**Heavy-lift cargo quadcopter: product brief**

**Who needs it**
- Crews who supply hill farms, power lines and building sites that no vehicle reaches.
- They want to set a load down on a rope, let it go from the air and drive home with the aircraft in a small truck.

**Lift and endurance**
- Payload: 80 kg, hung under the aircraft.
- Hover with full load: 12 minutes.
- Full thrust: at least 1.6 times the loaded weight.

**Load handling**
- Lower and raise the full load over at least 25 m, at 0.7 m/s or more at every height.
- Hold the load if power fails.
- Take sling eyes up to 20 mm thick; release them only on the pilot's command.

**Size and mass**
- Ready to fly, without load: 90 kg.
- In flight order: within 3.6 m square, and 900 mm high on the ground.
- Folds by hand, without tools.

**Must work with**
- The crews' 52 V, 41 Ah (2,132 Wh) packs: 220 × 176 × 192 mm, 14.7 kg, with a plug in the floor. One person changes them.

**Safety**
- No take-off unless every folding joint is locked.
- The remote stops all rotors. No single fault in the stop circuit may stop one in flight.
- A parachute for the full take-off mass.
- Senses obstacles ahead and behind, and its height over ground.

**Environment**
- Outdoors, -20 to 40 °C, IP55.

**Making it**
- 2,000 a year.
- We make metal and plastic parts and assemble at benches. We can't lay up composites, and our sheet comes in stock gauges only.

---

**What 80 kg asks of the air**

My mass list is 29.4 kg of packs, 18.7 of motors, 8 of blades, 3.5 of motor controllers, 9.5 of arms, 5 of frame, 3 of landing gear, 12.6 of winch and hook, and 11.6 of sensors, distribution, parachute and wiring. That is 101 kg, so 181 kg loaded. It is over the 90 kg asked, and I size everything for the true figure. Each of four corners lifts 181 × 9.81 / 4 = 444 N in hover.

**Four corners, eight rotors**

Eight rotors on eight equal arms would fit 3.6 m with discs of 1.05 m at most, 6.9 m² in all. Four stacked pairs of 1,575 mm discs cover 7.8 m² in a 3.23 m spread. Ideal hover power is 18.2 kW for the first and 17.1 kW for the second, even if each pair counts as one disc. The pairs also need only four arms to fold. Four single rotors would need about twice the torque from each motor.

Motor axes stand 1,648 mm apart, which leaves about 60 mm between neighbouring discs. Each motor is canted 2.5° about its arm, so that its thrust helps the yaw that its torque gives.

**Motors and blades without a composites shop**

I estimate 14 to 15 N m a rotor at 1,660 rpm in loaded hover: 8 × 14.5 N m × 174 rad/s = 20 kW at the shafts, and 21 to 23 kW from the packs. A direct-drive stator of 103 × 40 mm at 27 kPa of air-gap shear gives π/2 × 424 cm³ × 27 kPa = 18 N m continuously. Its peak is 30 N m. The shaft runs in two 6004 bearings.

The blades are moulded in PA6-GF30, because we can't lay up carbon. A 1.2 mm spring-steel spar in the nose brings the mass centre near the lift, against flutter. A blade of about 0.4 kg pulls 7.9 kN at 2,400 rpm. Its 12 mm bolt stands in both the bell below and a bridge above, so it works in double shear. At the bridge its tapped end leaves 84 mm²: 7,900 / 2 / 84 = 47 MPa.

**Arms that fold flat**

Arms that hang down when folded would need their plane over 700 mm up, since the front motors are 650 mm from the fold. With the rotors on top, that passes 900 mm. So the arms fold level: front ones back, rear ones forward, where an acetal clip on each rear pod holds the front arm.

Full thrust is about 800 N a corner. At the frame's socket, 840 mm in, that is 672 N m, and a 45 × 40 mm tube (3,360 mm³) sees 200 MPa. Aluminium of this section would work at over 70% of its yield and add 1.2 kg, so I buy carbon tube.

Each joint is a die-cast fork and knuckle on a 12 mm pin. A steel lever hooks the other side at dead centre, and a sprung catch holds the lever. A switch reports only when the arm is home and the lever shut.

**A frame of tube and castings**

A welded box would be softened beside its welds, at the corners where the arms load it. Instead, four A380 castings are bonded and screwed into 31.75 × 76.2 × 2.4 mm tube of 6061-T6. One casting, turned over, serves all corners. Two loops of 25.4 mm tube are the landing gear; they keep the stowed hook 33 mm off the ground.

**Packs, wiring and the stop loop**

Twelve minutes at 21 kW take 4.2 kWh, which is two packs. A third would stretch hover to 15 or 16 minutes and bring the empty aircraft to 116 kg. Each pack slides down two V rails on to a 400 A socket. Hover draws about 205 A from each, and all rotors at their rating 8 × 76 / 2 = 304 A. For seconds the peak is 1,100 / 2 = 550 A; the socket's maker has to confirm that, or a larger one is needed.

Each rotor has a 150 A fuse and a pair of 12 mm² leads inside its arm. Over 100 mm of coiled slack at each joint covers the 70 mm that folding draws out. Controllers clamp round the arm tubes, in the rotors' wash. A floating two-wire loop must be energised to stop the motors, so a broken wire can't stop one.

The power board has two 12 V converters. The busier one sheds about 5 W through a heat pad into a post of the case. With pad and post 9 mm across, it would reach an estimated 133 °C. At 14 mm their resistance is 4.2 K/W instead of 10.3, which leaves 133 - 5 × 6.1 = 103 °C; 125 °C is the usual limit.

**25 m of rope in a short drum**

One layer of 25 m on a 70 mm drum is 109 turns, or 392 mm at 3.6 mm a turn. The winch has 290 mm, motor included. So the rope lies in eight layers, 55 mm wide, and a belt-driven guide lays it. The 3 mm HMPE rope bears 15 kN, against 785 N of load.

On the outer layer the load takes 785 N × 54.5 mm = 43 N m, or about 47 with friction. The 1.5 kW motor gives 58 N m through a 25:1 planetary gearbox. Its power-off brake holds 4 × 25 = 100 N m. Three rollers bring the rope on to the axis of the dock that stows the hook.

**A hook that opens only when told**

A hook that opens when slack could drop its load in a gust. Here a worm gearmotor turns the jaw, and a sprung bolt locks it without power. The throat lies under the pivot, so a plumb load doesn't turn the jaw. A cast-steel body keeps the empty rope taut in wind.

**What 2,000 a year pays for**

That is 32,000 blades, 16,000 motor bells and 8,000 corner castings, so dies and moulds pay. They ask for draft and even walls, and leave the cutting to seats, sockets, hinge faces and holes. Deck, winch carriers and brackets are laser-cut from stock sheet; beams are sawn tube.

**Assembly and service**

Beams and corners come first, then the arm stubs. Arms, motors and winch are built on the bench. Deck, winch, nose and hook follow, then the arms are pinned on and their leads laid into the distribution case. Landing gear, blades and packs come last. Fuses are reached from below, but the front brace hinders the lid's screws and has to come off first. Steel screws and nuts need a zinc-flake coat, without which some would rust; the parts list doesn't name it yet.

**Check against the brief**

- 80 kg payload: to be tested. Hover takes 78 to 83% of the motors' rating by calculation.
- 12 minutes: missed by calculation; to be tested. 4,264 Wh give 11 to 12 minutes, down to empty packs, with nothing left to land on.
- Thrust of 1.6 times the weight: to be tested. At 2,250 rpm it is (2,250 / 1,660)² = 1.84.
- 25 m: met, with over 29 m of travel.
- 0.7 m/s: met by calculation at 52 V; 0.84 m/s on the bare drum, 1.26 on the outer layer. Not shown for packs down to 44 V, where the bare drum gives about 0.84 × 44 / 52 = 0.71; the motor's loaded speed there has to be worked out.
- Holds without power: met by the brake's rating, 100 N m against 43.
- 20 mm sling eye: met; 25.5 mm are free between the jaw and the plates' toe. Release on command: to be tested.
- 90 kg: missed, about 101 kg. No cheap change saves 11 kg. The bay holds only two packs. Does the buyer want a third, in a larger frame and at over 116 kg, or a shorter hover at 101 kg?
- 3.6 m square: met, about 3.23 m.
- 900 mm high: met; 777 mm at the lidar, about 810 at the highest blade tip.
- Folding by hand: met; a thumb catch and a lever free each arm, and the clip lets go at about 47 N.
- In a small truck: not shown; the folded size, blades included, has to be measured against the crews' truck.
- Given packs: 220 mm wide, they fit the 226 mm between the beams. But the rails stand 11 mm out and need grooves in the packs; the buyer must confirm these, the latches' ledges and the plug's contacts. Changed by one person: met; thumbs hold the latches back while both hands lift.
- Locked before take-off: met for the arms, by four switches; missed for the blades, whose folds have no lock and rely on friction and their own pull. Each needs a lock that keeps its rotor from starting while open, still to be worked out.
- Stop circuit: met in its layout; to be tested. A broken wire could leave a rotor running, so no rotor may start until every controller has answered a test pulse, a check still to be added.
- Parachute: met; rated 200 kg for about 181, where a 180 kg module would fall just short. The 19 kg between them leave room for locks and feet. A third pack, at over 196 kg, would leave less than 4 kg for these and the larger frame, so it may need a larger module.
- Sensing: radars face front, rear and ground, with a lidar on the nose; ranges to be tested.
- IP55 and -20 to 40 °C: to be tested. The nose is vented, so its board relies on a coating and sealed plugs.
- 2,000 a year, our trade and gauges: met; carbon tube is bought.

Weak spots remain. The landing loops would yield at about 9 g, which is only 0.5 m/s on to rigid ground, so the skids need springy rubber feet. Where these sit changes the bending in the loops, so their place, height and hardness still have to be worked out together, and a drop test must settle them. Blade flutter is estimated at 2,950 rpm when warm and wet, against 2,400 at most; a spin test must confirm it.

**Blades without locks, legs without spring**

The model that follows has neither the blades' locks nor the skids' feet. Both hold up its release, and the buyer's answer on the packs comes first.

design.py (build123d, millimetres) builds the pieces and their assembly, and ends with product, the parts list, where each made piece names the folder of its shop programs. Its other words: bodies: what moves as one, the first standing still; joins: how the copies of a body hold; joints: a tree, each at 0 in the pose drawn; stops: copies that meet at the end of a range; couples: gears, screws, belts and cables; springs: their two ends; cables: drawn only; order: each copy with the way it comes from, and how far; show: about six seconds of the product at work; carries: the load of its use; yearly: how many are made in a year; spec: the ratings, loads, sizes and flows of such a product; drives: what moves each axis; tools: tool points with their payload; balances: it walks, flies, swims or balances. Part 1 of 6:

FILE: design.py
"""Heavy-lift coaxial cargo drone: four folding arms, eight rotors, winch and powered hook."""
import functools
import math
from bisect import bisect
from typing import NamedTuple

from build123d import *


X, Y, Z = Vector(1, 0, 0), Vector(0, 1, 0), Vector(0, 0, 1)
SIDES = (1, -1)
DRAFT = 1.5
RING_GRIP = 0.02  # a bearing's seat in aluminium is N7
PIN_FIT = 0.03  # a dowel's hole is reamed so much over to slide, or under to press
PITCH = {3: 0.5, 4: 0.7, 5: 0.8, 6: 1.0, 8: 1.25}
TAP_DRILL = {3: 2.5, 4: 3.3, 5: 4.2, 6: 5.0, 8: 6.8}
CLEAR = {3: 3.4, 4: 4.5, 5: 5.5, 6: 6.6, 8: 9.0}


def sin(angle):
    return math.sin(math.radians(angle))


def cos(angle):
    return math.cos(math.radians(angle))


def tan(angle):
    return math.tan(math.radians(angle))


def polar(radius, angle, z=0.0):
    return Vector(radius * cos(angle), radius * sin(angle), z)


class Drilled(NamedTuple):
    """A machined hole. tap: its metric thread, thread: that thread's depth; ream: reamed to its finished size; flat: cut by a flat-bottomed drill."""
    at: Vector
    way: Vector
    d: float
    depth: float
    tap: int = 0
    thread: float = 0
    ream: bool = False
    flat: bool = False


def tapped(at, way, size, thread):
    return Drilled(Vector(at), way, TAP_DRILL[size], thread + 3 * PITCH[size], size, thread)


def cleared(at, way, size, depth):
    return Drilled(Vector(at), way, CLEAR[size], depth)


def reamed(at, way, d, depth):
    return Drilled(Vector(at), way, d, depth, ream=True)


# ---------------------------------------------------------------- sizes: airframe
ARM_PLANE, NOSE_UP = 545, 3  # height of the arms' plane; the airframe stands nose up
POD_AT, ARM_ANGLE, POD_LEAN, MOTOR_CANT = 824, 42, 3, 2.5  # each motor is canted about its arm, so that its thrust yaws the aircraft as its torque does
TUBE_D, TUBE_BORE, SOCKET_BORE, SOCKET_D = 45, 40, 45.24, 53  # the sockets are drilled 1 25/32 inch, for a bond line of 0.12

# motor, from the mount's face
CAN_D, CAN_BORE, CAN_Z = 112, 108, (10, 53)
STATOR_D, STATOR_BORE, STATOR_Z, STATOR_SLOTS, END_TURN, AIR_GAP = 103, 72, (10, 50), 36, 3, 0.5
BEARING_D, BEARING_W, SHAFT_D, BEARING_FLOORS, END_PLAY, BOND_PLAY = 42, 12, 20, (11, 38), 0.1, 0.02  # 6004; the lower seat is H7, for retaining compound
BEARING_Z, SPACER_D = (BEARING_FLOORS[0] - END_PLAY - BEARING_W, BEARING_FLOORS[1]), (20.1, 25.4)
HUB_TOP, HUB_FOOT, BASE_FLANGE, BASE_RIM, BASE_RIBS, BASE_TEETH, BASE_PILOT = 50, -3, 3, 8, 8, 36, 93
BASE_SCREWS = [polar(30.5, 22.5 + 90 * k) for k in range(4)]
LEAD_HOLE, LEAD_SLOT = Vector(-45, 0, 0), (9.5, 22)
SHAFT_FLANGE_D, SHAFT_FLANGE_Z, SHAFT_PILOT, SHAFT_END = 41, (52, 59), 14, -8
BELL_SCREWS = [polar(15.5, 45 + 90 * k) for k in range(4)]
BELL_D, BELL_RIM, BELL_HUB, BELL_DECK, BELL_SKIRT, BELL_SLOTS, BELL_SLOT_W, GATE_FLAT = 120, 58, 63, 68, STATOR_Z[1], 24, 8, 0.2

# rotor
ROTOR_D, BLADE_PIVOT, ROOT_D, ROOT_T, WASHER_T = 1575, 34, 36, 14, 1.5
BOLT_D, BOLT_GROUND, BOLT_HEAD, BOLT_BOSS, BLADE_SPRING = 12, 11.96, (15, 4), 22, 1.2  # the head is a hexagon, in a pocket under the bell
BLADE_Z = BELL_DECK + WASHER_T + ROOT_T / 2
BRIDGE_Z, BRIDGE_T, BRIDGE_RIB = BELL_DECK + 2 * WASHER_T + ROOT_T, 5.5, (14, 15)
BOLT_SEAT, BOLT_END, BOLT_WASHER = 58, BRIDGE_Z + BRIDGE_T + BLADE_SPRING, (6.4, 18, 1.6)  # the bolt stands in the reamed holes of bell and bridge, in double shear
BLADE_TIP, BLADE_NECK = ROTOR_D / 2 - BLADE_PIVOT, 24
# distance from the pivot, chord, leading edge, pitch, thickness, thickness of the edges, camber
BLADE_ROWS = [(BLADE_NECK, 34.6, 17.3, 0, 13, 13, 0), (28, 34.6, 17.3, 0, 13, 12.6, 0), (38, 38.5, 18, 2, 12, 4.6, 0.5), (58, 52, 20, 9, 9.6, 3.2, 2), (112, 86, 26, 16, 8.2, 1.4, 6), (200, 80, 25, 14, 8.3, 1.3, 5.5),
              (400, 60, 19, 10, 7.8, 1.2, 3), (600, 43, 13, 7.5, 6, 1.1, 2), (715, 31, 7, 6, 4, 1.1, 1.3), (BLADE_TIP, 14, -3, 5.5, 2, 1.1, 0.6)]
# a steel spar lies in the blade's nose, so that the mass centre is near the lift: distance from the pivot, front edge, back edge
SPAR_ROWS = [(0, 15, -15), (38, 15, -15), (58, 17, -8), (112, 20, -6), (200, 21, -6), (400, 16, -3), (600, 10.5, 1), (700, 5.5, -2)]
SPAR_T, SPAR_CHORD, SPAR_EYE, SPAR_KEY, SPAR_KEYS, SPAR_PINS, BLADE_BUSH = 1.21, 0.25, 32, 3, range(40, 700, 40), (140, 300, 460, 580, 660), 16

# motor mount and its covers, about the pod's axis
MOUNT_D, MOUNT_HALF, MOUNT_WEB, MOUNT_PAD, MOUNT_CORED = 101, 50, 3.5, 54, 33
MOUNT_SOCKET, MOUNT_PIN = (-46, -110), -92  # floor and mouth of the arm's socket, and its cross pin
COVER_FACE, COVER_WALL, COVER_SCREW = 60, 2.5, 10
CLIP_AT, CLIP_LIP, CLIP_W, CLIP_SEAT, CLIP_WRAP = 88, 113, 26, 4, 13

# motor controller
ESC_AT, ESC_L, ESC_H, ESC_SADDLE, ESC_DEPTH, ESC_FINS, WALL = -163, 96, 74, 27.5, 17.5, 5.5, 2.5
SADDLE_GAP = 0.3  # each half of a clamp stops short of the middle, so that its screws squeeze the tube
ESC_SCREWS = [(40, 29.5), (-40, -29.5), (40, -29.5), (-40, 29.5)]  # the first two pass through the case, the others are tapped
ESC_BOARD, ESC_BOARD_SCREWS, BOARD_T = (88, 66), [(0, 27), (0, -27)], 1.6
THERMAL_PAD_T, ESC_PAD_T, ESC_PAD_X = 1.5, 1.15, 7  # a soft pad under the whole bridge, squeezed by 23%
GASKET_T, GASKET_ROOM, GASKET_W = 1, 0.65, 4  # foam, squeezed by 35%
ESC_PADS, ESC_SOCKET, PHASE_PADS, PHASE_PITCH, PHASE_Z = 5.5, (-10, 0), [(12.6 * k, 3.6) for k in (1, 2, 3)], 13, 4.5  # where the plugs meet the board
SUPPLY_PLUG, SUPPLY_SOCKET_H, PLUG_PLAY, PHASE_NOSE = (-15, 4, 9.5), 8, 0.2, 14
HARNESS_HOLE, HARNESS_FLANGE, POWER_LEAD, WINCH_LEAD, SIGNAL_LEAD, SENSOR_LEAD, BATTERY_LEAD = 18, 21.5, 6, 4, 3, 2, 11  # 12 mm2 with a thin wall for 200 C, 4 and 35 mm2 in the power leads

# arm hinge, from the butt faces: x outward, y toward the pin
FOLD_AT = {"front": -650, "rear": -580}
STOWED_SPLAY, CLIP_MEETS = {"front": 7.5, "rear": -15}, 126.5  # folded blades lean away from the other arm; the rear arm's clip meets the front arm, and a push of 3 degrees more snaps it on
FOLD_RANGE, HINGE_Y, HINGE_PIN, BUSH_D, BUSH_L, BUSH_FLANGE = 135, 34, 12, 14, 9, 1  # range and bushes
FORK_GAP, FORK_HALF, FORK_FLANGE, FORK_TIP, FORK_SOCKET, FORK_PIN = 30, 37.5, (-22, -16), 44, (-24, -100), -75
KNUCKLE_SOCKET, KNUCKLE_PIN, KNUCKLE_PLATE, KNUCKLE_EAR, COLLAR, COLLAR_R = (35, 115), 70, 19.6, 15, (46, 78), 38
TUBE_PIN_L, MOUTH_R, MOUTH_DRAFT, LINER = 16, 21, 0.65, (12, 3, 4)  # two short pins leave the arm's bore free for the harness; a liner in each mouth: length, wall, edge radius
LINER_R, LINER_FLAT = MOUTH_R - 0.12, 0.4
SWITCH_X, SWITCH_HEAD, SWITCH_STUD, SWITCH_TAIL = 57, 6, 7, 17  # the lock switch stands on the knuckle's collar, behind the lever's tip, and its tail sleeves the lead into the tube
PIN_HEAD, PIN_TAIL, HINGE_CLIP, LEVER_CLIP = (16, 2), 3.5, (9, 18.5, 1.1), (6, 12, 0.7)  # each pin is held by its head and a DIN 6799 clip: groove, outside, thickness
LOCK_Y, LOCK_PIN, LEVER_X, LOCK_X, LEVER_TIP, LEVER_RANGE = -35, 8, -6, 28, 62, 50  # the pins behind the lever
LEVER_PIN, LEVER_THROW, LEVER_SLOT = (10, 9, 8), 0.4, 2  # head, eccentric and tail of the lever's pin, which sets the lock's draw
CATCH_Z, CATCH_TOP, CATCH_X, CATCH_SPRING, CATCH_RANGE = 45.5, 56.5, (52.2, 76.8), (64.5, 14), 8
CATCH_BITE, CATCH_RAKE, CATCH_RAMP, CATCH_PLAY, RIDGE_FOOT = 3, 15, 25, 0.25, 33  # the tooth's raked face draws it in under load, and its ramp lets the lever click shut
SPRING_D, SPRING_WIRE, SPRING_Z = 6, 0.7, (35, 51)

# centre frame
BEAM_W, BEAM_H, BEAM_WALL = 31.75, 76.2, 2.4  # stock tube, 1 1/4 x 3 inch
SIDE_BEAM, CROSS_BEAM, LUG_L = (129, 160), (200, 92), 70  # each beam's middle line and half length
LUG_SCREWS, LUG_CABLE = (14, 54), 34  # from the beam's end
LUG_PLAY, LUG_LEAD = 0.6, (6, 1.5)  # a lug is screwed to the beam's outer wall; epoxy fills this play at the other three, which takes the tube's tolerance
NODE_MOUTH, NODE_DEPTH, NODE_HALF, NODE_PIN, NODE_GATE = -840, 75, 28, -25, 36
NODE_WALL, NODE_FLANK, NODE_BLEND = 4.5, 8, 20  # the flanks carry the arm's moment into the lugs, round wide blends
NODE_BAND = (19, 0.7)  # round the socket's mouth: length and height

# landing gear
LEG_D, LEG_WALL, LEG_BEND, LEG_LEAN, LEG_RAKE, LEG_TOP = 25.4, 2, 50, 15, 19, (133, 194)
LEG_SEAT, LEG_SOCKET_L, LEG_BOLT, LEG_SCREW, LEG_FLANGE = 12, 85, 60, 31, 6  # along the leg, from the node's underside
HUMP = [(-160, 0), (-85, 62), (65, 62), (140, 0)]  # along the aircraft, and above the skid
DRAIN_D, DRAIN_TURN = 4, 30  # a drain under each low run of the skids, turned inboard of the line that stands on the ground
BRACE_AT = {"front": 185, "rear": 360}
RADAR_PEG, CABLE_TIES = 9, (130, 225)
TEE_D, TEE_L, TEE_BRANCH, TEE_BOLT = 32, 80, (20, 60), (-28, 47)
PLATE_AT, PLATE_L, PLATE_W = 277, 84, 48
COLLAR_AT, ROD_ANTENNA = -797, (10, 112)

# nose
RIDGE, SHELL_TOP, SHOULDER, SHELL_FLOOR, CHEEK_ANGLE, NOSE_BLEND = -19, 112, 88, -81, 50, 14
CORE_TOP, CORE_SHOULDER, CORE_FLOOR = SHELL_TOP - NOSE_BLEND, SHOULDER - NOSE_BLEND, SHELL_FLOOR + NOSE_BLEND  # the skin lies one blend radius outside these profiles
NOSE_SIDE = [(-391, RIDGE), (-389, 37), (-367, 56), (-325, CORE_SHOULDER), (-202, CORE_SHOULDER), (-199, RIDGE), (-201, CORE_FLOOR), (-347, CORE_FLOOR), (-373, -47)]
NOSE_FRONT = [(115, CORE_FLOOR), (139, -41), (143, RIDGE), (141, 48), (135, CORE_SHOULDER)]
NOSE_CHEEK = [(253, CORE_FLOOR), (279, -45), (294, RIDGE), (292, 41), (280, 60), (263, CORE_SHOULDER)]
DOME_SIDE = [(-328, 64), (-294, CORE_TOP), (-212, CORE_TOP), (-206, 64)]
DOME_FRONT, DOME_CHEEK = [(97, 64), (71, CORE_TOP)], [(256, 64), (226, CORE_TOP)]
SHELL_BACK, LOWER_BACK = -267, -247
SCOOP, SCOOP_D = ((-323, SHOULDER), (-292, SHELL_TOP)), 220  # the valley in the dome before the lidar
CHIN, CHIN_STEP, CHIN_FLARE = [(50, -400), (50, -358), (70, -338), (70, -230)], 9, 30  # the belly steps up under each cheek
LIDAR_Y, LIDAR_D, LIDAR_H, LIDAR_RING, LIDAR_SEAM = -249, 80, 92, 13, 84
ANTENNA_AT, ANTENNA_D, ANTENNA_H, ANTENNA_FLARE = (125, -240), 30, 57, (2.5, 7)
DOME_PLUG, DOME_VENT, VENT_PITCH = (-254, 97), (174, 97), 6  # on each flank of the dome, a plugged fixing point and three blind slots
RADAR_W, RADAR_Z, RADAR_Y, RADAR_SCREW, RADAR_MESH = 78, (-36, 32), (-407, -374), 25, 5
CAMERA_W, CAMERA_Y, CAMERA_LOW = 36, (-373, -341), -75
BRACKET_T, BRACKET_Z, CHEEK_SCREW = 2.28, -23, (115, 12)  # sheets have stock gauges
LOWER_SCREWS = [(s * x, y) for s in SIDES for x, y in ((85, -328), (104, -282))]
FLIGHT_BOARD, FLIGHT_AT, FLIGHT_HOLES, DAMPER_H = (100, 70), (0, -298), (90, 60), 12
TUNING_T, FLIGHT_SPACER = 4.76, 4  # a plate of 0.24 kg under the board brings its mount to 15 Hz sideways and 30 Hz upright, well under the blades' 55 Hz
LINK_AERIAL, AERIAL_NOTCH = (-22, -33), (32, 13)  # the plate is cut away under the antenna of the hook's link, and across from it for balance

# batteries and distribution
DECK_Z, DECK_T, DECK_HALF, DECK_FLANGE = -100, 3.04, 184, 24
BATTERY, BATTERY_LEDGE, BATTERY_PLUG = (220, 176, 192), 78, 146
BATTERY_Y = BATTERY[1] / 2 + 1.5
SOCKET_H, POLE_AT, POLE_BLADE, POLE_STUD, DATA_BLOCK = 24, 16, (4, 18, 12), 18, (8, 14, 7)
LATCH_AT, LATCH_SCREW_X, LATCH_SCREWS, LATCH_BARB = 70, -7, (-7, 7), 2.5
RAIL_AT, RAIL_Z, RAIL_LEAD, RAIL_H, RAIL_TIP, RAIL_FLANK, RAIL_PLAY, RAIL_SCREWS = 36, (-60, 50), 28, 11, 4, 38, 0.4, (-26, 12)  # two V rails lead each pack on to its socket and hold it in flight
CASE_HALF, CASE_Y, CASE_LOW, CASE_FINS, FIN_PITCH, CASE_LID, CASE_BOLT = 88, (-236, -186), -122, 11, 15, 24.5, 12
PORCH_Y, PORCH_Z, NOTCH_HALF, ENTRY_Y, ENTRY_HALF, ENTRY_SQUEEZE = -167, -104, 79.7, (-175.2, -170.2), 81.3, (0.9, 1.6)  # the case reaches back under the deck, where all leads leave it
ENTRY_ROWS = {"signal": -110, "minus": -117.5, "plus": -131.5}
BAR_T, PLUS_BAR, MINUS_BAR = 3.04, (77, 15, -233.5, -135), (85, 16, -218, -110.3)  # each bar's half length, width, middle line and underside
FUSE_PITCH, FUSE_BLADE, FUSE_BODY = 30, (41, 12, 0.7), (14, 12, 8.3)  # MIDI, ISO 8820-5 type SF 30
ROTOR_LANES, PACK_LANES = {1: [30 + 13.5 * k for k in range(4)], -1: [42 + 10.4 * k for k in range(4)]}, {1: 15, -1: 29}  # on the plus and the minus bar, at each side; the winch has the middle
MINUS_POSTS, FEED_LANE, HOLDER_TOP = (16, 82), 8.6, CASE_LOW - 1
LUGS = {"Ring lug": (6, 15, 3, 12, 32), "Rotor lug": (5, 10, 1.5, 8, 24), "Winch lug": (5, 10, 1.5, 6, 22), "Feed lug": (4, 7.5, 0.8, 3.4, 14)}  # screw, palm's width and thickness, barrel, reach from the hole
WASHERS, INSERTS, CLINCH_NUTS = {5: (5.3, 10, 1), 6: (6.4, 12, 1.6)}, {5: (6.6, 8), 6: (8, 10)}, {5: (6.4, 8.7, 2), 6: (8.7, 11, 4)}
POWER_BOARD, POWER_HOLES, POWER_DROP, CONVERTER_PAD_T = (132, 42), (124, 34), 19, 1.5
POWER_SOCKETS = {"right front": (62, 0), "right rear": (55, 5.6), "left front": (-62, 0), "left rear": (-55, 5.6), "winch": (-26, 17), "loads": (0, 17), "rear": (26, 17),
                 "right trunk": (46, -17), "left trunk": (-46, -17), "front pack": (44, 13), "rear pack": (-44, 13)}
FLIGHT_SOCKETS = {"right trunk": (45, 12), "left trunk": (-45, 12), "ground": (45, -12), "pilot": (-45, -12), "lidar": (-24, 30), "radar": (0, -30), "radio": (0, 30)}
HOOK_SOCKETS = {"battery": (17, 11), "motor": (-17, -11), "aerial": (25, -10.5)}

# winch, from the middle of its box at the height of the drum; it stands level
WINCH_AT, WINCH_HALF, PAN_Z, PAN_T, ROPE_Y, ROPE_D = (0, -12, 372), 110, -72, 2.28, -22, 3
DRUM_Y, DRUM_D, DRUM_FLANGE, DRUM_HALF, DRUM_SHAFT, ROPE_OUT = 42, 70, 124, 27.5, 20, 112
DRUM_WALL, DRUM_WEB, DRUM_ROOT, DRUM_BOLT_R = 5.7, 6, 1.5, 23  # the wound rope squeezes the barrel and spreads the flanges
CHEEK_X, CHEEK_T, WINCH_BEARING = 40, 9.53, (17, 30, 7)  # 6903
SHEAVE_AT, SHEAVE_D, SHEAVE_ROOT, GUIDE_SCREW, GUIDE_ROD, GUIDE_TRAVEL, GUIDE_LEAD = (-27, 46), 40, 30, (-64.3, 18), 12, 24.75, 9
GUIDE_OVERRUN, NUT_PIN = 2, (4, 6)  # the screw turns the carriage back so far short of each cheek
SHEAVE_HALF, GROOVE_R, GROOVE_FLARE = 6.5, 2.5, 38  # the groove is open enough for the rope to leave it 24 degrees aside; the guide's stroke takes it to 17
HANGERS, TIE_ROD, HANGER_D = [(-93, 50), (94, -55)], (-72, -55), (19.05, 16)
LOAD_PILOT, LOAD_NOSE, LOAD_FLANGE, LOAD_SCREW, LOAD_PLAY = 12, 10, 3, 11.5, 0.2
GEARBOX_D, GEARBOX_L, WINCH_MOTOR_L, WINCH_BRAKE_D, WINCH_BRAKE_L, WINCH_RATIO = 80, 44, 30, 74, 18, 25
PULLEYS, BELT_X = (19, 48), -60  # teeth of 3 mm pitch; the rope is laid close, 1.2 diameters a turn, which leaves it room to flatten under load
ROLLER_D, ROLLER_L, ROLLER_HIGH, FAIRLEAD_T, FAIRLEAD_FACE = 16, 26, (31, 47.5), 4.76, (18.5, -16)  # three rollers bring the rope on to the stem's axis; heights over the stem's plate
STEM_D, STEM_THREAD, DOCK_Z, DOCK_D = 19.05, 16, (160, 245), 74
DOCK_SCREWS, DOCK_BUFFERS, BUFFER_D = (235, 0), ((172, 0), (200, 30)), 5  # height and turn of each ring of three
STEM_FOOT, SPIGOT_D, SPIGOT_L = 289, 13, 12  # the cup hangs on a length of hose, and so swings with the stowed load
STEM_PLATE, STEM_PLATE_T, STEM_PLATE_SCREWS = (76, 110), 6.35, (58, 94)

# hook, above the floor
HOOK_D, HOOK_Z, HOOK_PIVOT, HOOK_THROAT, JAW_T, JAW_RANGE = 62, (93, 226), 104, (58, 13, 25), 10, 110
JAW_LIP, JAW_BOLT, JAW_BOLT_ARM, JAW_BOLT_STROKE = 30, 5, 16, 4.5  # the lip's rise, and the bolt that locks the jaw
HOOK_PLATE_T, HOOK_GAP, HOOK_PINS = 3.04, 10.6, (208, 140)
HOOK_SCREWS, HOOK_BOARD, HOOK_BOARD_Z, HOOK_BOARD_HOLES, HOOK_STANDOFF = (22, (155, 208)), (62, 30), 160, 54, 4
HOOK_CHIN = (19, 9)  # radius and height of the cheeks under the body
HOOK_TRAY, HOOK_CAP = (64.8, 33, 12.5), (214, 26, 28)  # the board is potted in a tray; the cap's foot, radius and brim

# ---------------------------------------------------------------- features that many pieces share
def outline(points, radius=0.0):
    """A polygon, its corners rounded."""
    points = [tuple(p)[:2] for p in points]
    if sum(a[0] * b[1] - a[1] * b[0] for a, b in zip(points, points[1:] + points[:1])) < 0:
        points.reverse()
    with BuildSketch() as sketch:
        Polygon(*points, align=None)
        if radius:
            fillet(sketch.vertices(), radius)
    return sketch.sketch


def oblong(x0, x1, y0, y1, radius=0.0):
    return outline([(x0, y0), (x1, y0), (x1, y1), (x0, y1)], radius)


def disc(d, x=0.0, y=0.0):
    with BuildSketch() as sketch:
        with Locations((x, y)):
            Circle(d / 2)
    return sketch.sketch


def angle_of(way):
    return math.degrees(math.atan2(way.Y, way.X))


def link(a, b, width):
    """A bar with round ends about two points."""
    with BuildSketch() as sketch:
        with Locations((a + b) / 2):
            SlotCenterToCenter((b - a).length, width, rotation=angle_of(b - a))
    return sketch.sketch


def hexagon(flats):
    with BuildSketch() as sketch:
        RegularPolygon(flats / 2, 6, major_radius=False)
    return sketch.sketch


def both(half):
    """The whole outline from its half at +x."""
    return half + [(-x, y) for x, y in reversed(half)]


def notched(x, y, u, v, radius):
    """A rectangle of half sizes x and y, less its corners beyond u and v."""
    return outline(both([(u, -y), (u, -v), (x, -v), (x, v), (u, v), (u, y)]), radius)


def pad(sketch, planes, height, draft=0.0, mode=Mode.ADD):
    """Extrudes a sketch from a plane or a pattern of planes, along the normal or (height < 0) against it; it narrows by the draft."""
    faces = [face if face.normal_at().Z > 0 else -face for face in sketch.faces()]
    solids = [Solid.extrude_taper(face, Z * abs(height), draft) if draft else Solid.extrude(face, Z * abs(height)) for face in faces]
    solids = [solid.mirror(Plane.XY) if height < 0 else solid for solid in solids]
    add([plane.location * solid for plane in (planes if isinstance(planes, list) else [planes]) for solid in solids], mode=mode)


def pad_both(sketch, plane, half, draft):
    """Drafted both ways from its parting plane."""
    for s in SIDES:
        pad(sketch, plane, s * half, draft)


def block(x0, x1, y0, y1, z0, z1, radius=0.0, mode=Mode.ADD):
    pad(oblong(x0, x1, y0, y1, radius), Plane.XY.offset(z0), z1 - z0, mode=mode)


def round_body(profile, at, way):
    face = Face(Wire.make_polygon([(r, 0, z) for r, z in profile]))
    return Plane(at, z_dir=way).location * Solid.revolve(face, 360, Axis.Z)


def turned(profile, at=(0, 0, 0), way=Z, mode=Mode.ADD):
    """Revolves a profile of (radius, height) about an axis, at one place or at a list of places."""
    add([round_body(profile, p, way) for p in (at if isinstance(at, list) else [at])], mode=mode)


def boss(at, way, d, height, draft=0.0, mode=Mode.ADD):
    turned([(0, 0), (d / 2, 0), (d / 2 - height * tan(draft), height), (0, height)], at, way, mode)


def core(at, way, d, depth, draft=0.0):
    boss(at, way, d, depth, draft, Mode.SUBTRACT)


def ring(bore, d, z0, z1, mode=Mode.ADD):
    turned([(bore / 2, z0), (d / 2, z0), (d / 2, z1), (bore / 2, z1)], mode=mode)


def drill(holes):
    tools = []
    for h in holes:
        thread = [(h.tap / 2, 0), (h.tap / 2, h.thread), (h.d / 2, h.thread)] if h.tap else [(h.d / 2, 0)]
        tools.append(round_body([(0, 0), *thread, (h.d / 2, h.depth), (0, h.depth + (0 if h.flat else 0.3 * h.d))], h.at, h.way))
    add(tools, mode=Mode.SUBTRACT)


def across(y=0.0):
    """The plane of (x, z) sketches at y; its normal is -y."""
    return Plane((0, y, 0), x_dir=X, z_dir=-Y)


def along(x=0.0):
    """The plane of (y, z) sketches at x; its normal is +x."""
    return Plane.YZ.offset(x)


def level(z=0.0, turn=0.0):
    return Plane((0, 0, z), x_dir=polar(1, turn), z_dir=Z)


def around(count, z=0.0, first=0.0):
    return [level(z, first + 360 / count * k) for k in range(count)]


def smooth(rows, x):
    """The row at x, on curves that pass through the given rows without overshoot."""
    k = min(max(bisect([r[0] for r in rows], x) - 1, 0), len(rows) - 2)
    h = rows[k + 1][0] - rows[k][0]
    t = (x - rows[k][0]) / h

    def slope(j, i):
        a, b = ((rows[m + 1][i] - rows[m][i]) / (rows[m + 1][0] - rows[m][0]) for m in (max(j - 1, 0), min(j, len(rows) - 2)))
        return 2 * a * b / (a + b) if a * b > 0 else 0
    return [(1 + 2 * t) * (1 - t) ** 2 * rows[k][i] + t * (1 - t) ** 2 * h * slope(k, i) + t * t * (3 - 2 * t) * rows[k + 1][i] + t * t * (t - 1) * h * slope(k + 1, i) for i in range(1, len(rows[0]))]


class Flange(NamedTuple):
    """A flange on the edge a to b of a sheet, whose metal lies left of it; it folds up by angle. holes: (along the edge, up the flat, diameter)."""
    a: tuple
    b: tuple
    height: float
    holes: list = []
    angle: float = 90


def flange_plane(f, t):
    """The outer face of a flange's flat, seen from outside; the inner bend radius is one thickness."""
    way = (Vector(f.b) - Vector(f.a)).normalized()
    out = way.cross(Z)
    normal = out * sin(f.angle) - Z * cos(f.angle)
    return Plane(Vector(f.a) + Z * 2 * t + normal * 2 * t, x_dir=way, z_dir=normal)


def flange_sketch(f):
    length = (Vector(f.b) - Vector(f.a)).length
    with BuildSketch() as sketch:
        Polygon((0, 0), (length, 0), (length, f.height), (0, f.height), align=None)
        fillet(sketch.vertices().group_by(Axis.Y)[-1], 4)
        for u, v, d in f.holes:
            with Locations((u, v)):
                Circle(d / 2, mode=Mode.SUBTRACT)
    return sketch.sketch


def folded(web, t, flanges):
    with BuildPart() as sheet:
        extrude(web, amount=t, dir=Z)
        for f in flanges:
            a, b = Vector(f.a), Vector(f.b)
            revolve(Face(Wire.make_polygon([a, b, b + Z * t, a + Z * t])), Axis(a + Z * 2 * t, a - b), f.angle)
            pad(flange_sketch(f), flange_plane(f, t), -t)
    return sheet.part


def pierced(sketch, holes):
    """A sketch less round holes (x, y, diameter)."""
    return sketch - [disc(d, x, y) for x, y, d in holes]


def plain_ring(bore, d, z0, z1):
    with BuildPart() as part:
        ring(bore, d, z0, z1)
    return part.part


# ---------------------------------------------------------------- motor and rotor
BASE_HOLES = [cleared(p + Z * BASE_FLANGE, -Z, 5, BASE_FLANGE + 1) for p in BASE_SCREWS]


def lead_slot(grow):
    width, length = LEAD_SLOT
    return link(Y * (width - length) / 2, Y * (length - width) / 2, width + 2 * grow)


def make_motor_grommet():
    """Lines the slot for the three phase leads; it bears with its flange at z = 0."""
    with BuildPart() as grommet:
        pad(lead_slot(0.04), level(), -BASE_FLANGE, 3)
        pad(lead_slot(0.8), level(), 1)
        pad(lead_slot(-1), level(-BASE_FLANGE), BASE_FLANGE + 1, mode=Mode.SUBTRACT)
    return grommet.part


def make_motor_base(blank=False):
    """Flange with a toothed air inlet, a hub for two bearings, and ribs that carry the stator."""
    r, seat, waist = CAN_D / 2, (BEARING_D - RING_GRIP) / 2, BEARING_D / 2 - 2.5
    (low, high), slip = BEARING_FLOORS, (BEARING_D + BOND_PLAY) / 2
    with BuildPart() as base:
        turned([(seat - 0.5, HUB_FOOT), (24.5, HUB_FOOT), (25, 0), (BASE_PILOT / 2 - 3, 0), (BASE_PILOT / 2 - 2.7, -2), (BASE_PILOT / 2 - 0.3, -2), (BASE_PILOT / 2, 0), (r, 0), (r - 0.3, BASE_RIM), (r - 2.7, BASE_RIM), (r - 3.2, BASE_FLANGE),
                (25.4, BASE_FLANGE), (24.3, HUB_TOP), (seat - 0.4, HUB_TOP), (seat - 0.8, high + 0.4), (waist + 0.4, high + 0.4), (waist - 0.3, low - 0.4), (seat - 0.9, low - 0.4)])
        pad(oblong(r - 4, r + 1, -2.2, 2.2), around(BASE_TEETH, BASE_RIM), BASE_FLANGE + 0.5 - BASE_RIM, 3, Mode.SUBTRACT)
        pad(oblong(22.5, STATOR_BORE / 2 + 1.2, -2.1, 2.1), around(BASE_RIBS, BASE_FLANGE), STATOR_Z[1] - BASE_FLANGE, 1)
        pad(lead_slot(0), Plane(LEAD_HOLE + Z * BASE_FLANGE), -6, 3, Mode.SUBTRACT)
        if not blank:
            ring(STATOR_BORE - 0.06, STATOR_BORE + 4, STATOR_Z[0], HUB_TOP, Mode.SUBTRACT)
            turned([(0, HUB_FOOT), (slip + 0.5, HUB_FOOT), (slip, HUB_FOOT + 0.5), (slip, low), (0, low)], mode=Mode.SUBTRACT)
            turned([(0, HUB_TOP), (seat + 0.5, HUB_TOP), (seat, HUB_TOP - 0.5), (seat, high), (0, high)], mode=Mode.SUBTRACT)
            drill(BASE_HOLES)
    return base.part


SHAFT_HOLES = [tapped(p + Z * SHAFT_FLANGE_Z[1], -Z, 5, 8.8) for p in BELL_SCREWS]
SHAFT_SEAT = SHAFT_D / 2 + 0.006  # m5
SHAFT_TOP = SHAFT_FLANGE_Z[1] + 3.5


def make_motor_shaft():
    """Flanged shaft with an M20 x 1 end for the lock nut."""
    r, pilot, flange = SHAFT_D / 2, SHAFT_PILOT / 2 - 0.015, SHAFT_FLANGE_D / 2
    with BuildPart() as shaft:
        turned([(0, SHAFT_END), (r - 0.8, SHAFT_END), (r, SHAFT_END + 0.8), (r, -2), (r - 0.8, -2), (r - 0.8, 0), (SHAFT_SEAT, 0), (SHAFT_SEAT, HUB_TOP), (12.5, HUB_TOP), (12.5, SHAFT_FLANGE_Z[0]), (flange, SHAFT_FLANGE_Z[0]),
                (flange, SHAFT_FLANGE_Z[1]), (pilot, SHAFT_FLANGE_Z[1]), (pilot, SHAFT_TOP - 0.5), (pilot - 0.5, SHAFT_TOP), (0, SHAFT_TOP)])
        drill(SHAFT_HOLES)
    return shaft.part


def make_bearing_spacer():
    """The lock nut clamps both inner rings on it, so that none of its force goes through the balls."""
    return plain_ring(*SPACER_D, BEARING_Z[0] + BEARING_W, BEARING_Z[1])


def make_motor_can():
    """The rotor's back iron; the magnets line it from its mouth up to the bell's spigot."""
    r, bore, (z0, z1) = CAN_D / 2, CAN_BORE / 2, CAN_Z
    with BuildPart() as can:
        turned([(bore, z0), (r, z0), (r, z1 - 0.4), (r - 0.4, z1), (bore + 0.4, z1), (bore, z1 - 0.4)])
    return can.part


PIVOTS = [X * s * BLADE_PIVOT for s in SIDES]
BELL_HOLES = [*(cleared(p + Z * BELL_HUB, -Z, 5, 5) for p in BELL_SCREWS), *(reamed(p + Z * BELL_DECK, -Z, BOLT_D, BELL_DECK - BOLT_SEAT + 2) for p in PIVOTS)]


def make_motor_bell(blank=False):
    """Closed deck over a slotted skirt that pumps the cooling air; two bosses take the blade bolts."""
    r, pilot, hub, skirt = BELL_D / 2, SHAFT_PILOT / 2, SHAFT_FLANGE_Z[1], CAN_BORE / 2 - 1.5
    with BuildPart() as bell:
        turned([(pilot - 0.6, hub), (24, hub), (27.5, BELL_DECK - 3), (48, BELL_DECK - 3), (skirt - 0.7, 62.5), (skirt, BELL_SKIRT), (CAN_BORE / 2 + 0.5, BELL_SKIRT), (CAN_BORE / 2 + 0.6, CAN_Z[1] - 0.4), (CAN_D / 2 - 0.3, CAN_Z[1] - 0.4),
                (CAN_D / 2, BELL_RIM), (r, BELL_RIM), (r, BELL_RIM + 2.9), (49, BELL_DECK), (24, BELL_DECK), (21.5, BELL_HUB), (pilot - 0.4, BELL_HUB)])
        pad(oblong(50, r - 2, -BELL_SLOT_W / 2, BELL_SLOT_W / 2), around(BELL_SLOTS, BELL_SKIRT), BELL_RIM - BELL_SKIRT, 3, Mode.SUBTRACT)
        pad(oblong(r - GATE_FLAT, r + 1, -8, 8), around(2, BELL_RIM - 1), 5, mode=Mode.SUBTRACT)  # a flat where the gate is trimmed, and one opposite for balance
        boss([p + Z * (BELL_DECK - 1) for p in PIVOTS], -Z, BOLT_BOSS + 0.8, BELL_DECK - 1 - BOLT_SEAT + BOLT_HEAD[1], 1.5)
        pad(hexagon(BOLT_HEAD[0] + 0.45), [Plane(p + Z * (BOLT_SEAT - BOLT_HEAD[1])) for p in PIVOTS], BOLT_HEAD[1], 1.5, Mode.SUBTRACT)
        core([p + Z * BELL_DECK for p in PIVOTS], -Z, BOLT_D - 0.7, BELL_DECK - BOLT_SEAT, 1.5)
        if not blank:
            ring(CAN_BORE - 0.06, CAN_D + 2, BELL_SKIRT, CAN_Z[1], Mode.SUBTRACT)
            core((0, 0, hub), Z, SHAFT_PILOT, BELL_HUB - hub)
            drill(BELL_HOLES)
    return bell.part


def make_stator():
    """Wound stator, 103 x 40, with a coil round each tooth."""
    r, bore, (z0, z1) = STATOR_D / 2, STATOR_BORE / 2, STATOR_Z
    with BuildPart() as stator:
        ring(STATOR_BORE, STATOR_D, z0, z1)
        with PolarLocations(r, STATOR_SLOTS), Locations((0, 0, (z0 + z1) / 2)):
            Box(4, 2.4, z1 - z0, mode=Mode.SUBTRACT)
        for z, s in ((z0, -1), (z1, 1)):
            turned([(bore + 3, z), (r - 2.5, z), (r - 3.5, z + END_TURN * s), (bore + 4.5, z + END_TURN * s)])
    return stator.part


def make_magnet_ring():
    """Its chamfered end leads into the can."""
    r, bore, (z0, z1) = (CAN_BORE - 0.1) / 2, STATOR_D / 2 + AIR_GAP, STATOR_Z
    with BuildPart() as magnets:
        turned([(bore, z0), (r, z0), (r, z1 - 0.4), (r - 0.4, z1), (bore, z1)])
    return magnets.part


def make_lock_nut():
    """KM 4, M20 x 1; it bears with its face at z = 0."""
    with BuildPart() as nut:
        turned([(SHAFT_D / 2, 0), (13, 0), (16, -1.7), (16, -6), (SHAFT_D / 2, -6)])
        with PolarLocations(16, 4):
            Box(4, 4, 14, mode=Mode.SUBTRACT)
    return nut.part


def spar_edges(x):
    """The spar's front and back edge at x."""
    k = min(bisect([r[0] for r in SPAR_ROWS], x), len(SPAR_ROWS) - 1)
    a, b = SPAR_ROWS[k - 1], SPAR_ROWS[k]
    return [u + (v - u) * (x - a[0]) / (b[0] - a[0]) for u, v in zip(a[1:], b[1:])]


def spar_middle(x):
    return Vector(x, sum(spar_edges(x)) / 2)


def blade_lines(x, hand):
    """Upper and lower line of the blade's section at x, each from the leading edge back. It is thickest at a fifth of the chord, and its mean line meets the spar's middle."""
    chord, lead, pitch, thick, edge, camber = smooth(BLADE_ROWS, x)

    def mean(t):
        return (lead - t * chord) * sin(pitch) + camber * 4 * t * (1 - t)
    at_spar = mean(SPAR_CHORD)
    lines = []
    for side in SIDES:
        line = []
        for k in range(9):
            t = 0.85 * (1 - cos(22.5 * k)) / 2 + 0.15 * k / 8
            swell = sin(180 * t ** 0.42) ** 1.5 if 0 < k < 8 else 0
            lean = (2 * t - 1) * edge * tan(DRAFT) * (side > 0)
            line.append(Vector(x, hand * ((lead - t * chord) * cos(pitch) + lean), mean(t) - at_spar + side * (edge + (thick - edge) * swell) / 2))
        lines.append(line)
    return lines


def spar_sketch():
    """Its row of holes keys the nylon to it."""
    edges = [(x, front) for x, front, _ in SPAR_ROWS] + [(x, back) for x, _, back in reversed(SPAR_ROWS)]
    return pierced(outline(edges, 2) + disc(SPAR_EYE), [(0, 0, BLADE_BUSH + 0.05), *((x, spar_middle(x).Y, SPAR_KEY) for x in SPAR_KEYS)])


def make_blade_spar():
    with BuildPart() as spar:
        pad(spar_sketch(), level(-SPAR_T / 2), SPAR_T)
    return spar.part


def make_blade_bush():
    return plain_ring(BOLT_D + 0.04, BLADE_BUSH, -ROOT_T / 2, ROOT_T / 2)


def blade_insert(hand):
    """Spar and bush, as they stand in the mould."""
    with BuildPart() as insert:
        add(make_blade_spar(), rotation=(0 if hand > 0 else 180, 0, 0))
        boss(Z * -ROOT_T / 2, Z, BLADE_BUSH, ROOT_T)
        boss(Z * -SPAR_T / 2, Z, BLADE_BUSH + 1, SPAR_T)
    return insert.part


BLADE_STATIONS = [BLADE_NECK + (BLADE_TIP - BLADE_NECK) * (0.75 * (1 - cos(180 * k / 31)) / 2 + 0.25 * k / 31) for k in range(32)]


def blade_curve(points):
    return Edge.make_spline(points, parameters=list(range(len(points))))

def blade(hand):
    """Twisted, cambered blade on a solid root, moulded over its spar and bush; hand 1 turns anticlockwise, seen from above."""
    r, half = ROOT_D / 2, ROOT_T / 2
    sections = []
    for x in BLADE_STATIONS:
        upper, lower = blade_lines(x, hand)
        sections.append(Wire([blade_curve(upper), Edge.make_line(upper[-1], lower[-1]), blade_curve(lower[::-1]), Edge.make_line(lower[0], upper[0])]))
    with BuildPart() as part:
        pad(disc(ROOT_D) + oblong(0, BLADE_NECK + 4, -r, r), level(-half), ROOT_T, DRAFT)
        add(Solid.make_loft(sections, ruled=True))
        add(blade_insert(hand), mode=Mode.SUBTRACT)
        for s in SIDES:  # pins in the mould hold the spar
            core([Vector(x, hand * spar_middle(x).Y, s * SPAR_T / 2) for x in SPAR_PINS], Z * s, 2, half, -1)
    return part.part


def make_blade_ccw():
    return blade(1)


def make_blade_cw():
    return blade(-1)


BRIDGE_HOLES = [reamed(p + Z * BRIDGE_T, -Z, BOLT_D + PIN_FIT, BRIDGE_T + 2) for p in PIVOTS]


def make_blade_bridge(blank=False):
    """Ties the two blade bolts, and so takes half of the blades' pull; its two ribs end their fold."""
    with BuildPart() as bridge:
        with BuildSketch():
            SlotCenterToCenter(2 * BLADE_PIVOT, ROOT_D)
        extrude(amount=BRIDGE_T, taper=DRAFT)
        chamfer(bridge.edges().group_by(Axis.Z)[-1], 1.5)
        for s in SIDES:
            pad(oblong(-BRIDGE_RIB[0], BRIDGE_RIB[0], s * BRIDGE_RIB[1] - 2, s * BRIDGE_RIB[1] + 2, 1.9), level(0), -ROOT_T, DRAFT)
            core((s * BLADE_PIVOT, 0, BRIDGE_T), -Z, BOLT_D - 0.7, BRIDGE_T, DRAFT)
        core((0, 0, BRIDGE_T), -Z, 18, BRIDGE_T, 3)
        if not blank:
            drill(BRIDGE_HOLES)
    return bridge.part


BOLT_L = BOLT_END - BOLT_SEAT
BOLT_HOLES = [tapped(Z * BOLT_L, -Z, 6, 12)]


def make_blade_bolt():
    """Ground pivot, set in the bell from below with retaining compound. A screw draws a washer down on its end, so that its length sets the disc spring; no thread bears the blade's pull."""
    (flats, h), r = BOLT_HEAD, BOLT_GROUND / 2
    with BuildPart() as bolt:
        pad(hexagon(flats), level(), -h)
        turned([(0, 0), (r, 0), (r, BOLT_L - 0.5), (r - 0.5, BOLT_L), (0, BOLT_L)])
        drill(BOLT_HOLES)
    return bolt.part


def make_blade_spring():
    """DIN 2093, 25 x 12.2 x 0.7, pressed from 1.6 high: its 480 N keep the blade's friction as the nylon settles."""
    with BuildPart() as spring:
        turned([(6.1, BLADE_SPRING - 0.7), (12.1, 0), (12.5, 0), (12.5, 0.7), (6.5, BLADE_SPRING), (6.1, BLADE_SPRING)])
    return spring.part


# The arm meets the mount at the pod's lean; its axis crosses the mount's middle plane at the drum's wall.
MOUNT_ARM = Pos(-MOUNT_D / 2, 0, 0) * Rot(0, POD_LEAN, 0) * Pos(MOUNT_D / 2, 0, 0)
MOUNT_PLANE = Plane(MOUNT_ARM)


def on_arm(x, y=0.0, z=0.0):
    return MOUNT_PLANE.from_local_coords((x, y, z))


def pad_face(z):
    """The face of the mount's screw pads, which has half a degree of draft."""
    return MOUNT_PAD - abs(z) * tan(0.5)


def motor_foot(hand, s):
    """The upper (s = 1) or lower face of the mount; hand 1 carries an upper rotor that turns anticlockwise."""
    return Pos(0, 0, s * MOUNT_HALF) * Rot(hand * s * MOTOR_CANT, 0, 0) * (WORLD if s > 0 else OVER)


def mount_posts(hand, s):
    """Where the motor's screws are, two thirds of the way down their threads."""
    return [Plane(motor_foot(hand, s)).from_local_coords(p - Z * 8) for p in BASE_SCREWS]


CLIP_Z = on_arm(0).Z


def mount_holes(hand):
    faces = [Plane(motor_foot(hand, s)) for s in SIDES]
    return [*(tapped(face.from_local_coords(p), -face.z_dir, 5, 12) for face in faces for p in BASE_SCREWS), *(tapped((MOUNT_PAD, 0, s * COVER_SCREW), -X, 4, 10) for s in SIDES),
            tapped((0, -hand * MOUNT_PAD, CLIP_Z), Y * hand, 5, 11), reamed(on_arm(MOUNT_PIN, SOCKET_D / 2), -Y, 5, SOCKET_D + 1)]


def motor_mount(hand, blank):
    """A drum with a middle web, a canted face and hollow screw posts for a motor at each end, notches for their leads, and the arm's socket."""
    r, h, web = MOUNT_D / 2, MOUNT_HALF + 3, MOUNT_WEB / 2
    floor, mouth = MOUNT_SOCKET
    with BuildPart() as mount:
        turned([(14, 0), (14.2, web), (BASE_PILOT / 2 - 0.6, web), (BASE_PILOT / 2 + 0.2, h), (r - 0.9, h), (r, 0), (r - 0.9, -h), (BASE_PILOT / 2 + 0.2, -h), (BASE_PILOT / 2 - 0.6, -web), (14.2, -web)])
        for s in SIDES:
            posts = [p - Z * p.Z for p in mount_posts(hand, s)]
            boss(posts, Z * s, 15.6, h, 3)
            turned([(0, -web), (5, -web), (3, MOUNT_CORED - 1), (1.4, MOUNT_CORED), (1.7, h), (0, h)], posts, Z * s, Mode.SUBTRACT)
            pad(oblong(r - 2, MOUNT_PAD, -5, 5), [level(0, a) for a in (0, 90, 270)], s * 20, 0.5)
            pad(oblong(-r - 2, -r + 9, -14.2, 14.2), level(s * h), -s * 19, 3, Mode.SUBTRACT)
            pad(oblong(38, 45.7, -4.5, 4.5), [level(s * web, a) for a in (0, 90, 270)], -s * web, 2, Mode.SUBTRACT)
            pad(disc(2 * MOUNT_D), Plane(motor_foot(hand, s)), 10, mode=Mode.SUBTRACT)
        boss(on_arm(mouth), MOUNT_PLANE.x_dir, SOCKET_D, floor - mouth)
        turned([(0, 0), (SOCKET_D / 2, 0), (SOCKET_D / 2, 2), (0, 5)], on_arm(floor), MOUNT_PLANE.x_dir)
        core(on_arm(mouth - 1), X + MOUNT_PLANE.x_dir, SOCKET_BORE - 0.8, floor - mouth - 0.4, POD_LEAN / 2 + 0.6)
        if not blank:
            core(on_arm(mouth), MOUNT_PLANE.x_dir, SOCKET_BORE, floor - mouth)
            drill(mount_holes(hand))
    return mount.part


def make_motor_mount_ccw(blank=False):
    return motor_mount(1, blank)


def make_motor_mount_cw(blank=False):
    return motor_mount(-1, blank)


def cover_plan(wall):
    return outline([(y, x) for x, y in both([(57.1 - wall, -90), (55.2 - wall, 28 - wall / 2), (31 - wall / 3, COVER_FACE - wall)])], 20 - wall)


def make_pod_cover():
    """A faceted band that slides over the mount from its outer end."""
    with BuildPart() as cover:
        pad(cover_plan(0) - cover_plan(COVER_WALL), level(-MOUNT_HALF), 2 * MOUNT_HALF)
        pad(outline([(-44, 46), (COVER_FACE + 1, 48.5), (COVER_FACE + 1, -48.5), (22, -47.5), (-40, -29), (-44, -29)]), across(70), 140, mode=Mode.INTERSECT)
        pad(outline([(-70, 35), (14, 32), (14, -23), (-70, -25)], 13), across(70), 140, mode=Mode.SUBTRACT)
        pad(oblong(-24, 24, -60, -20, 6), along(COVER_FACE - COVER_WALL - 1), 5, mode=Mode.SUBTRACT)
        for s in SIDES:
            pad(oblong(s * 43 - 5, s * 43 + 5, 24, 60, 4.5), along(30), 30, 1, Mode.SUBTRACT)
            boss((COVER_FACE - 1, 0, s * COVER_SCREW), -X, 10, COVER_FACE - 1 - pad_face(COVER_SCREW - 4), 2)
            turned([(0, 0), (4.1, 0), (4, 2), (2.3, 2), (2.3, 8), (0, 8)], (COVER_FACE, 0, s * COVER_SCREW), -X, Mode.SUBTRACT)
    return cover.part


CLIP_HOLES = [cleared((0, MOUNT_PAD + CLIP_SEAT, 0), -Y, 5, CLIP_SEAT + 1)]


def make_fold_clip(blank=False):
    """Holds the front arm's tube when both arms are folded: two jaws with flared lips on a foot. Each reaches 4 mm over the tube, which takes 47 N to pull out."""
    r, foot, mouth = TUBE_D / 2, MOUNT_PAD, CLIP_AT + CLIP_WRAP
    with BuildSketch() as section:
        for s in SIDES:
            add(outline([(foot, 0), (foot, s * 12.5), (foot + 14, s * 12.5), (foot + 14, s * 8.5), (foot + CLIP_SEAT, s * 8.5), (foot + CLIP_SEAT, 0)]))
            add(outline([(mouth - 0.4, s * 18), (CLIP_LIP, s * 30.4), (CLIP_LIP, s * 35.5), (mouth - 3, s * 21)]))
        add((disc(2 * r + 8, CLIP_AT) - oblong(mouth - 0.4, mouth + 30, -40, 40)) - oblong(foot, CLIP_AT, -8.5, 8.5))
        with Locations((CLIP_AT, 0)):
            Circle(r, mode=Mode.SUBTRACT)
    with BuildPart() as clip:
        pad_both(section.sketch, along(), CLIP_W / 2, 0.8)
        if not blank:
            drill(CLIP_HOLES)
    return clip.part


# ---------------------------------------------------------------- motor controller
ESC_CEILING = ESC_DEPTH - WALL
ESC_BAND, ESC_BOARD_Z = 13, ESC_CEILING - ESC_PAD_T - BOARD_T
ESC_HOLES = [*(cleared((x, y, 0), Z, 4, ESC_DEPTH + 1) for x, y in ESC_SCREWS[:2]), *(tapped((x, y, 0), Z, 4, 11) for x, y in ESC_SCREWS[2:]), *(tapped((x, y, ESC_CEILING - ESC_PAD_T), Z, 3, 5.5) for x, y in ESC_BOARD_SCREWS)]


def make_controller_case(blank=False):
    """A finned cup; the board lies on its ceiling, and a raised band carries the label."""
    x, y = ESC_L / 2, ESC_H / 2
    with BuildPart() as case:
        pad(oblong(-x, x, -y, y, 7), level(), ESC_DEPTH, DRAFT)
        pad(oblong(-ESC_BAND, ESC_BAND, -y + 1, y - 1, 2), level(ESC_DEPTH), ESC_FINS + 0.5, 3)
        for s in SIDES:
            pad(oblong(-1.1, 1.1, -y + 2, y - 2), [Plane((s * at, 0, ESC_DEPTH)) for at in (17.5, 23, 28.5)], ESC_FINS, 3)
            pad(oblong(-1.1, 1.1, -y + 13, y - 13), [Plane((s * at, 0, ESC_DEPTH)) for at in (34, 39.5, 45)], ESC_FINS, 3)
        pad(notched(x - WALL, y - WALL, *(p - 5.2 for p in ESC_SCREWS[0]), 3), level(), ESC_CEILING, DRAFT, Mode.SUBTRACT)
        pad(oblong(WALL - ESC_BAND, ESC_PAD_X, -21, 21, 2), level(ESC_CEILING), ESC_FINS + 0.5, 3, Mode.SUBTRACT)
        core([(u, v, 0) for u, v in ESC_SCREWS], Z, 3.1, 12, DRAFT)
        boss([(u, v, ESC_CEILING) for u, v in ESC_BOARD_SCREWS], -Z, 8, ESC_PAD_T, 3)
        pad(oblong(x - 5, x + 1, -18, 18), level(), 9, 3, Mode.SUBTRACT)
        if not blank:
            drill(ESC_HOLES)
    return case.part


def sleeve_foot(tube, window):
    return math.sqrt((tube / 2 - 2) ** 2 - (window / 2) ** 2)


def saddle(length, width, height, tube, screws, window, sunk=0):
    """Half of a clamp round a tube: a flat top on four walls, the end ones notched, a hollow post for each screw, and a sleeve that enters the tube's cable hole.
    For a gasket, the top is sunk between the four corners."""
    x, y, gap = length / 2, width / 2, SADDLE_GAP
    with BuildPart() as part:
        pad(oblong(-x - 0.5, x + 0.5, -y - 0.5, y + 0.5, 7), level(gap), height - gap, 1)
        pad(notched(x + 0.5 - WALL, y + 0.5 - WALL, *(p - 5.2 for p in screws[0]), 3), level(gap), height - WALL - gap, 1, Mode.SUBTRACT)
        core([(u, v, height) for u, v in screws], -Z, 5.6, WALL, 0.5)
        core([(u + math.copysign(1.2, u), v + math.copysign(1, v), gap) for u, v in screws], Z, 9, height - WALL - gap, 0.5)
        core((-x - 1, 0, 0), X, tube, length + 2)
        reach = height - sleeve_foot(tube, window)
        boss((0, 0, height - 1), -Z, window - 0.1, reach - 1, 0.6)
        turned([(0, 0), (window / 2 - 1.5, 0), (window / 2 - 1.8, reach), (0, reach)], (0, 0, height), -Z, Mode.SUBTRACT)
        if sunk:
            pad(notched(x + 5, y + 5, *(p - 3.6 for p in screws[0]), 3), level(height), -sunk, mode=Mode.SUBTRACT)
    return part.part


def make_controller_saddle():
    return saddle(ESC_L, ESC_H, ESC_SADDLE, TUBE_D, ESC_SCREWS, HARNESS_HOLE, GASKET_ROOM)


def gasket_line(inset):
    """Under the case's rim, and inside its screws."""
    return notched(ESC_L / 2 - 0.2 - inset, ESC_H / 2 - 0.2 - inset, *(p - 3.7 - inset for p in ESC_SCREWS[0]), 3)


def make_controller_gasket():
    with BuildPart() as gasket:
        pad(gasket_line(0) - gasket_line(GASKET_W), level(), GASKET_T)
    return gasket.part


SEAL_Z, SEAL_POWER, SEAL_SIGNAL = (ESC_SADDLE - 5, ESC_SADDLE), 3.5, -5


def make_lead_seal(lead, sensor=0):
    """Rubber insert that shuts the saddle's sleeve round two power leads, the CAN lead and a sensor's lead; the socket's foot wedges it in by 13%."""
    low, high = SEAL_Z
    with BuildPart() as seal:
        boss(Z * high, -Z, HARNESS_HOLE - 3.02, high - low, 1.9)
        core([(0, s * SEAL_POWER, low) for s in SIDES], Z, lead, high - low)
        core((SEAL_SIGNAL, 0, low), Z, SIGNAL_LEAD, high - low)
        if sensor:
            core((-SEAL_SIGNAL, 0, low), Z, sensor, high - low)
    return seal.part


def controller_outline():
    x, y = ESC_BOARD[0] / 2, ESC_BOARD[1] / 2
    half = [(x - 10, -y), (x - 10, 9.5 - y), (x, 9.5 - y), (x, y - 9.5), (x - 10, y - 9.5), (x - 10, y)]
    return both(half)


def board_outline(size):
    return both([(size[0] / 2, s * size[1] / 2) for s in (-1, 1)])


def bare_board(points, holes, leads=()):
    with BuildPart() as board:
        pad(pierced(outline(points, 1), [*((x, y, 3.2) for x, y in holes), *leads]), level(), BOARD_T)
    return board.part


def make_controller_board():
    return bare_board(controller_outline(), ESC_BOARD_SCREWS, [(0, s * ESC_PADS, 4.4) for s in SIDES])


def make_thermal_pad():
    with BuildPart() as part:
        block(ESC_PAD_X, ESC_BOARD[0] / 2 - 1, -22.5, 22.5, -THERMAL_PAD_T, 0)
    return part.part


def keyed(x0, x1, y0, y1, key):
    """A plug's section; one cut corner lets it in one way only."""
    return outline([(x0 + key, y0), (x1, y0), (x1, y1), (x0, y1), (x0, y0 + key)], 1)


def supply_section(grow):
    left, right, half = SUPPLY_PLUG
    return keyed(left - grow, right + grow, -half - grow, half + grow, 3 + 0.6 * grow)


def make_supply_socket():
    """On the saddle, over its seal; the harness's crimped contacts click into it, and the controller plugs in as it is set on."""
    with BuildPart() as socket:
        pad(supply_section(2), level(-GASKET_ROOM), SUPPLY_SOCKET_H + GASKET_ROOM)
        boss(Z * -GASKET_ROOM, Z, HARNESS_HOLE + 2, 1.5)
        pad(supply_section(PLUG_PLAY), level(SUPPLY_SOCKET_H), 1.5 - SUPPLY_SOCKET_H, mode=Mode.SUBTRACT)
        pad(supply_section(PLUG_PLAY + 1), level(SUPPLY_SOCKET_H), -1, 45, Mode.SUBTRACT)
    return socket.part


def make_supply_plug():
    """Two power pins and ten signal contacts, soldered to the board."""
    with BuildPart() as plug:
        pad(supply_section(0), level(2), ESC_BOARD_Z - 2)
        boss([(0, s * ESC_PADS, ESC_BOARD_Z) for s in SIDES], Z, 4.3, BOARD_T + 0.5)
    return plug.part


def phase_section(grow):
    return keyed(-22 - grow, 22 + grow, 2.4 - grow, 17.6 + grow, 3 + 0.6 * grow)


def make_phase_socket():
    """Sealed socket for the motor: its tongue lies in the notch of the case, and its ledge holds the board's end down on the thermal pad."""
    x = ESC_L / 2
    with BuildPart() as socket:
        block(x - 4, x + 1, -17.4, 17.4, 0, 9)
        block(x - 4.9, x - 3.1, -17, 17, 8, ESC_BOARD_Z)
        pad(oblong(-26, 26, 0.6, 20, 4), along(x + 0.6), 3)
        pad(phase_section(0), along(x + 3.6), PHASE_NOSE)
        pad(outline([(x + 7, 17.6), (x + 7, 18.4), (x + 10, 17.6)]), across(3), 6)
    return socket.part


def make_phase_plug():
    """On the motor's three leads; its latch drops behind the socket's barb."""
    x = ESC_L / 2 + 3.6
    with BuildPart() as plug:
        pad(oblong(-26, 26, 0.6, 20, 4), along(x), 25)
        pad(phase_section(PLUG_PLAY), along(x), PHASE_NOSE + PLUG_PLAY, mode=Mode.SUBTRACT)
        block(x + 3.3, x + 7, -3.3, 3.3, 17, 20, mode=Mode.SUBTRACT)
        block(x, x + PHASE_NOSE, -6, 6, 19, 20, mode=Mode.SUBTRACT)
        for s in SIDES:
            block(x, x + PHASE_NOSE, *sorted((s * 5, s * 6)), 17, 20, mode=Mode.SUBTRACT)
    return plug.part


# ---------------------------------------------------------------- arm hinge
FORK_STOP = HINGE_Y - KNUCKLE_EAR * sin(FOLD_RANGE - 90) + (-FORK_FLANGE[1] - KNUCKLE_EAR * cos(FOLD_RANGE - 90)) * -tan(FOLD_RANGE)  # the flange's edge meets the knuckle at the end of the fold
FORK_MILLED = (2, HINGE_Y - 11)  # the cheeks are milled from their tips down to this x, and from the side down to this y
LEVER_PIN_AT, CHEEK_MIDDLE = Vector(LEVER_X, LOCK_Y + LEVER_THROW, 0), Z * (FORK_GAP + FORK_HALF) / 2
FORK_HOLES = [reamed((0, HINGE_Y, FORK_HALF + 0.5), -Z, HINGE_PIN + PIN_FIT, 2 * FORK_HALF + 2), reamed(LEVER_PIN_AT + Z * (FORK_HALF + 0.5), -Z, LEVER_PIN[0], 11), reamed(LEVER_PIN_AT + Z * (1 - FORK_GAP), -Z, LEVER_PIN[2], 11),
              tapped(CHEEK_MIDDLE + Y * (HINGE_Y + 14), -Y, 4, 10), tapped(CHEEK_MIDDLE + Vector(FORK_FLANGE[0], LEVER_PIN_AT.Y), X, 4, 12.5),
              reamed((FORK_PIN, 28, 0), -Y, 5, 57)]
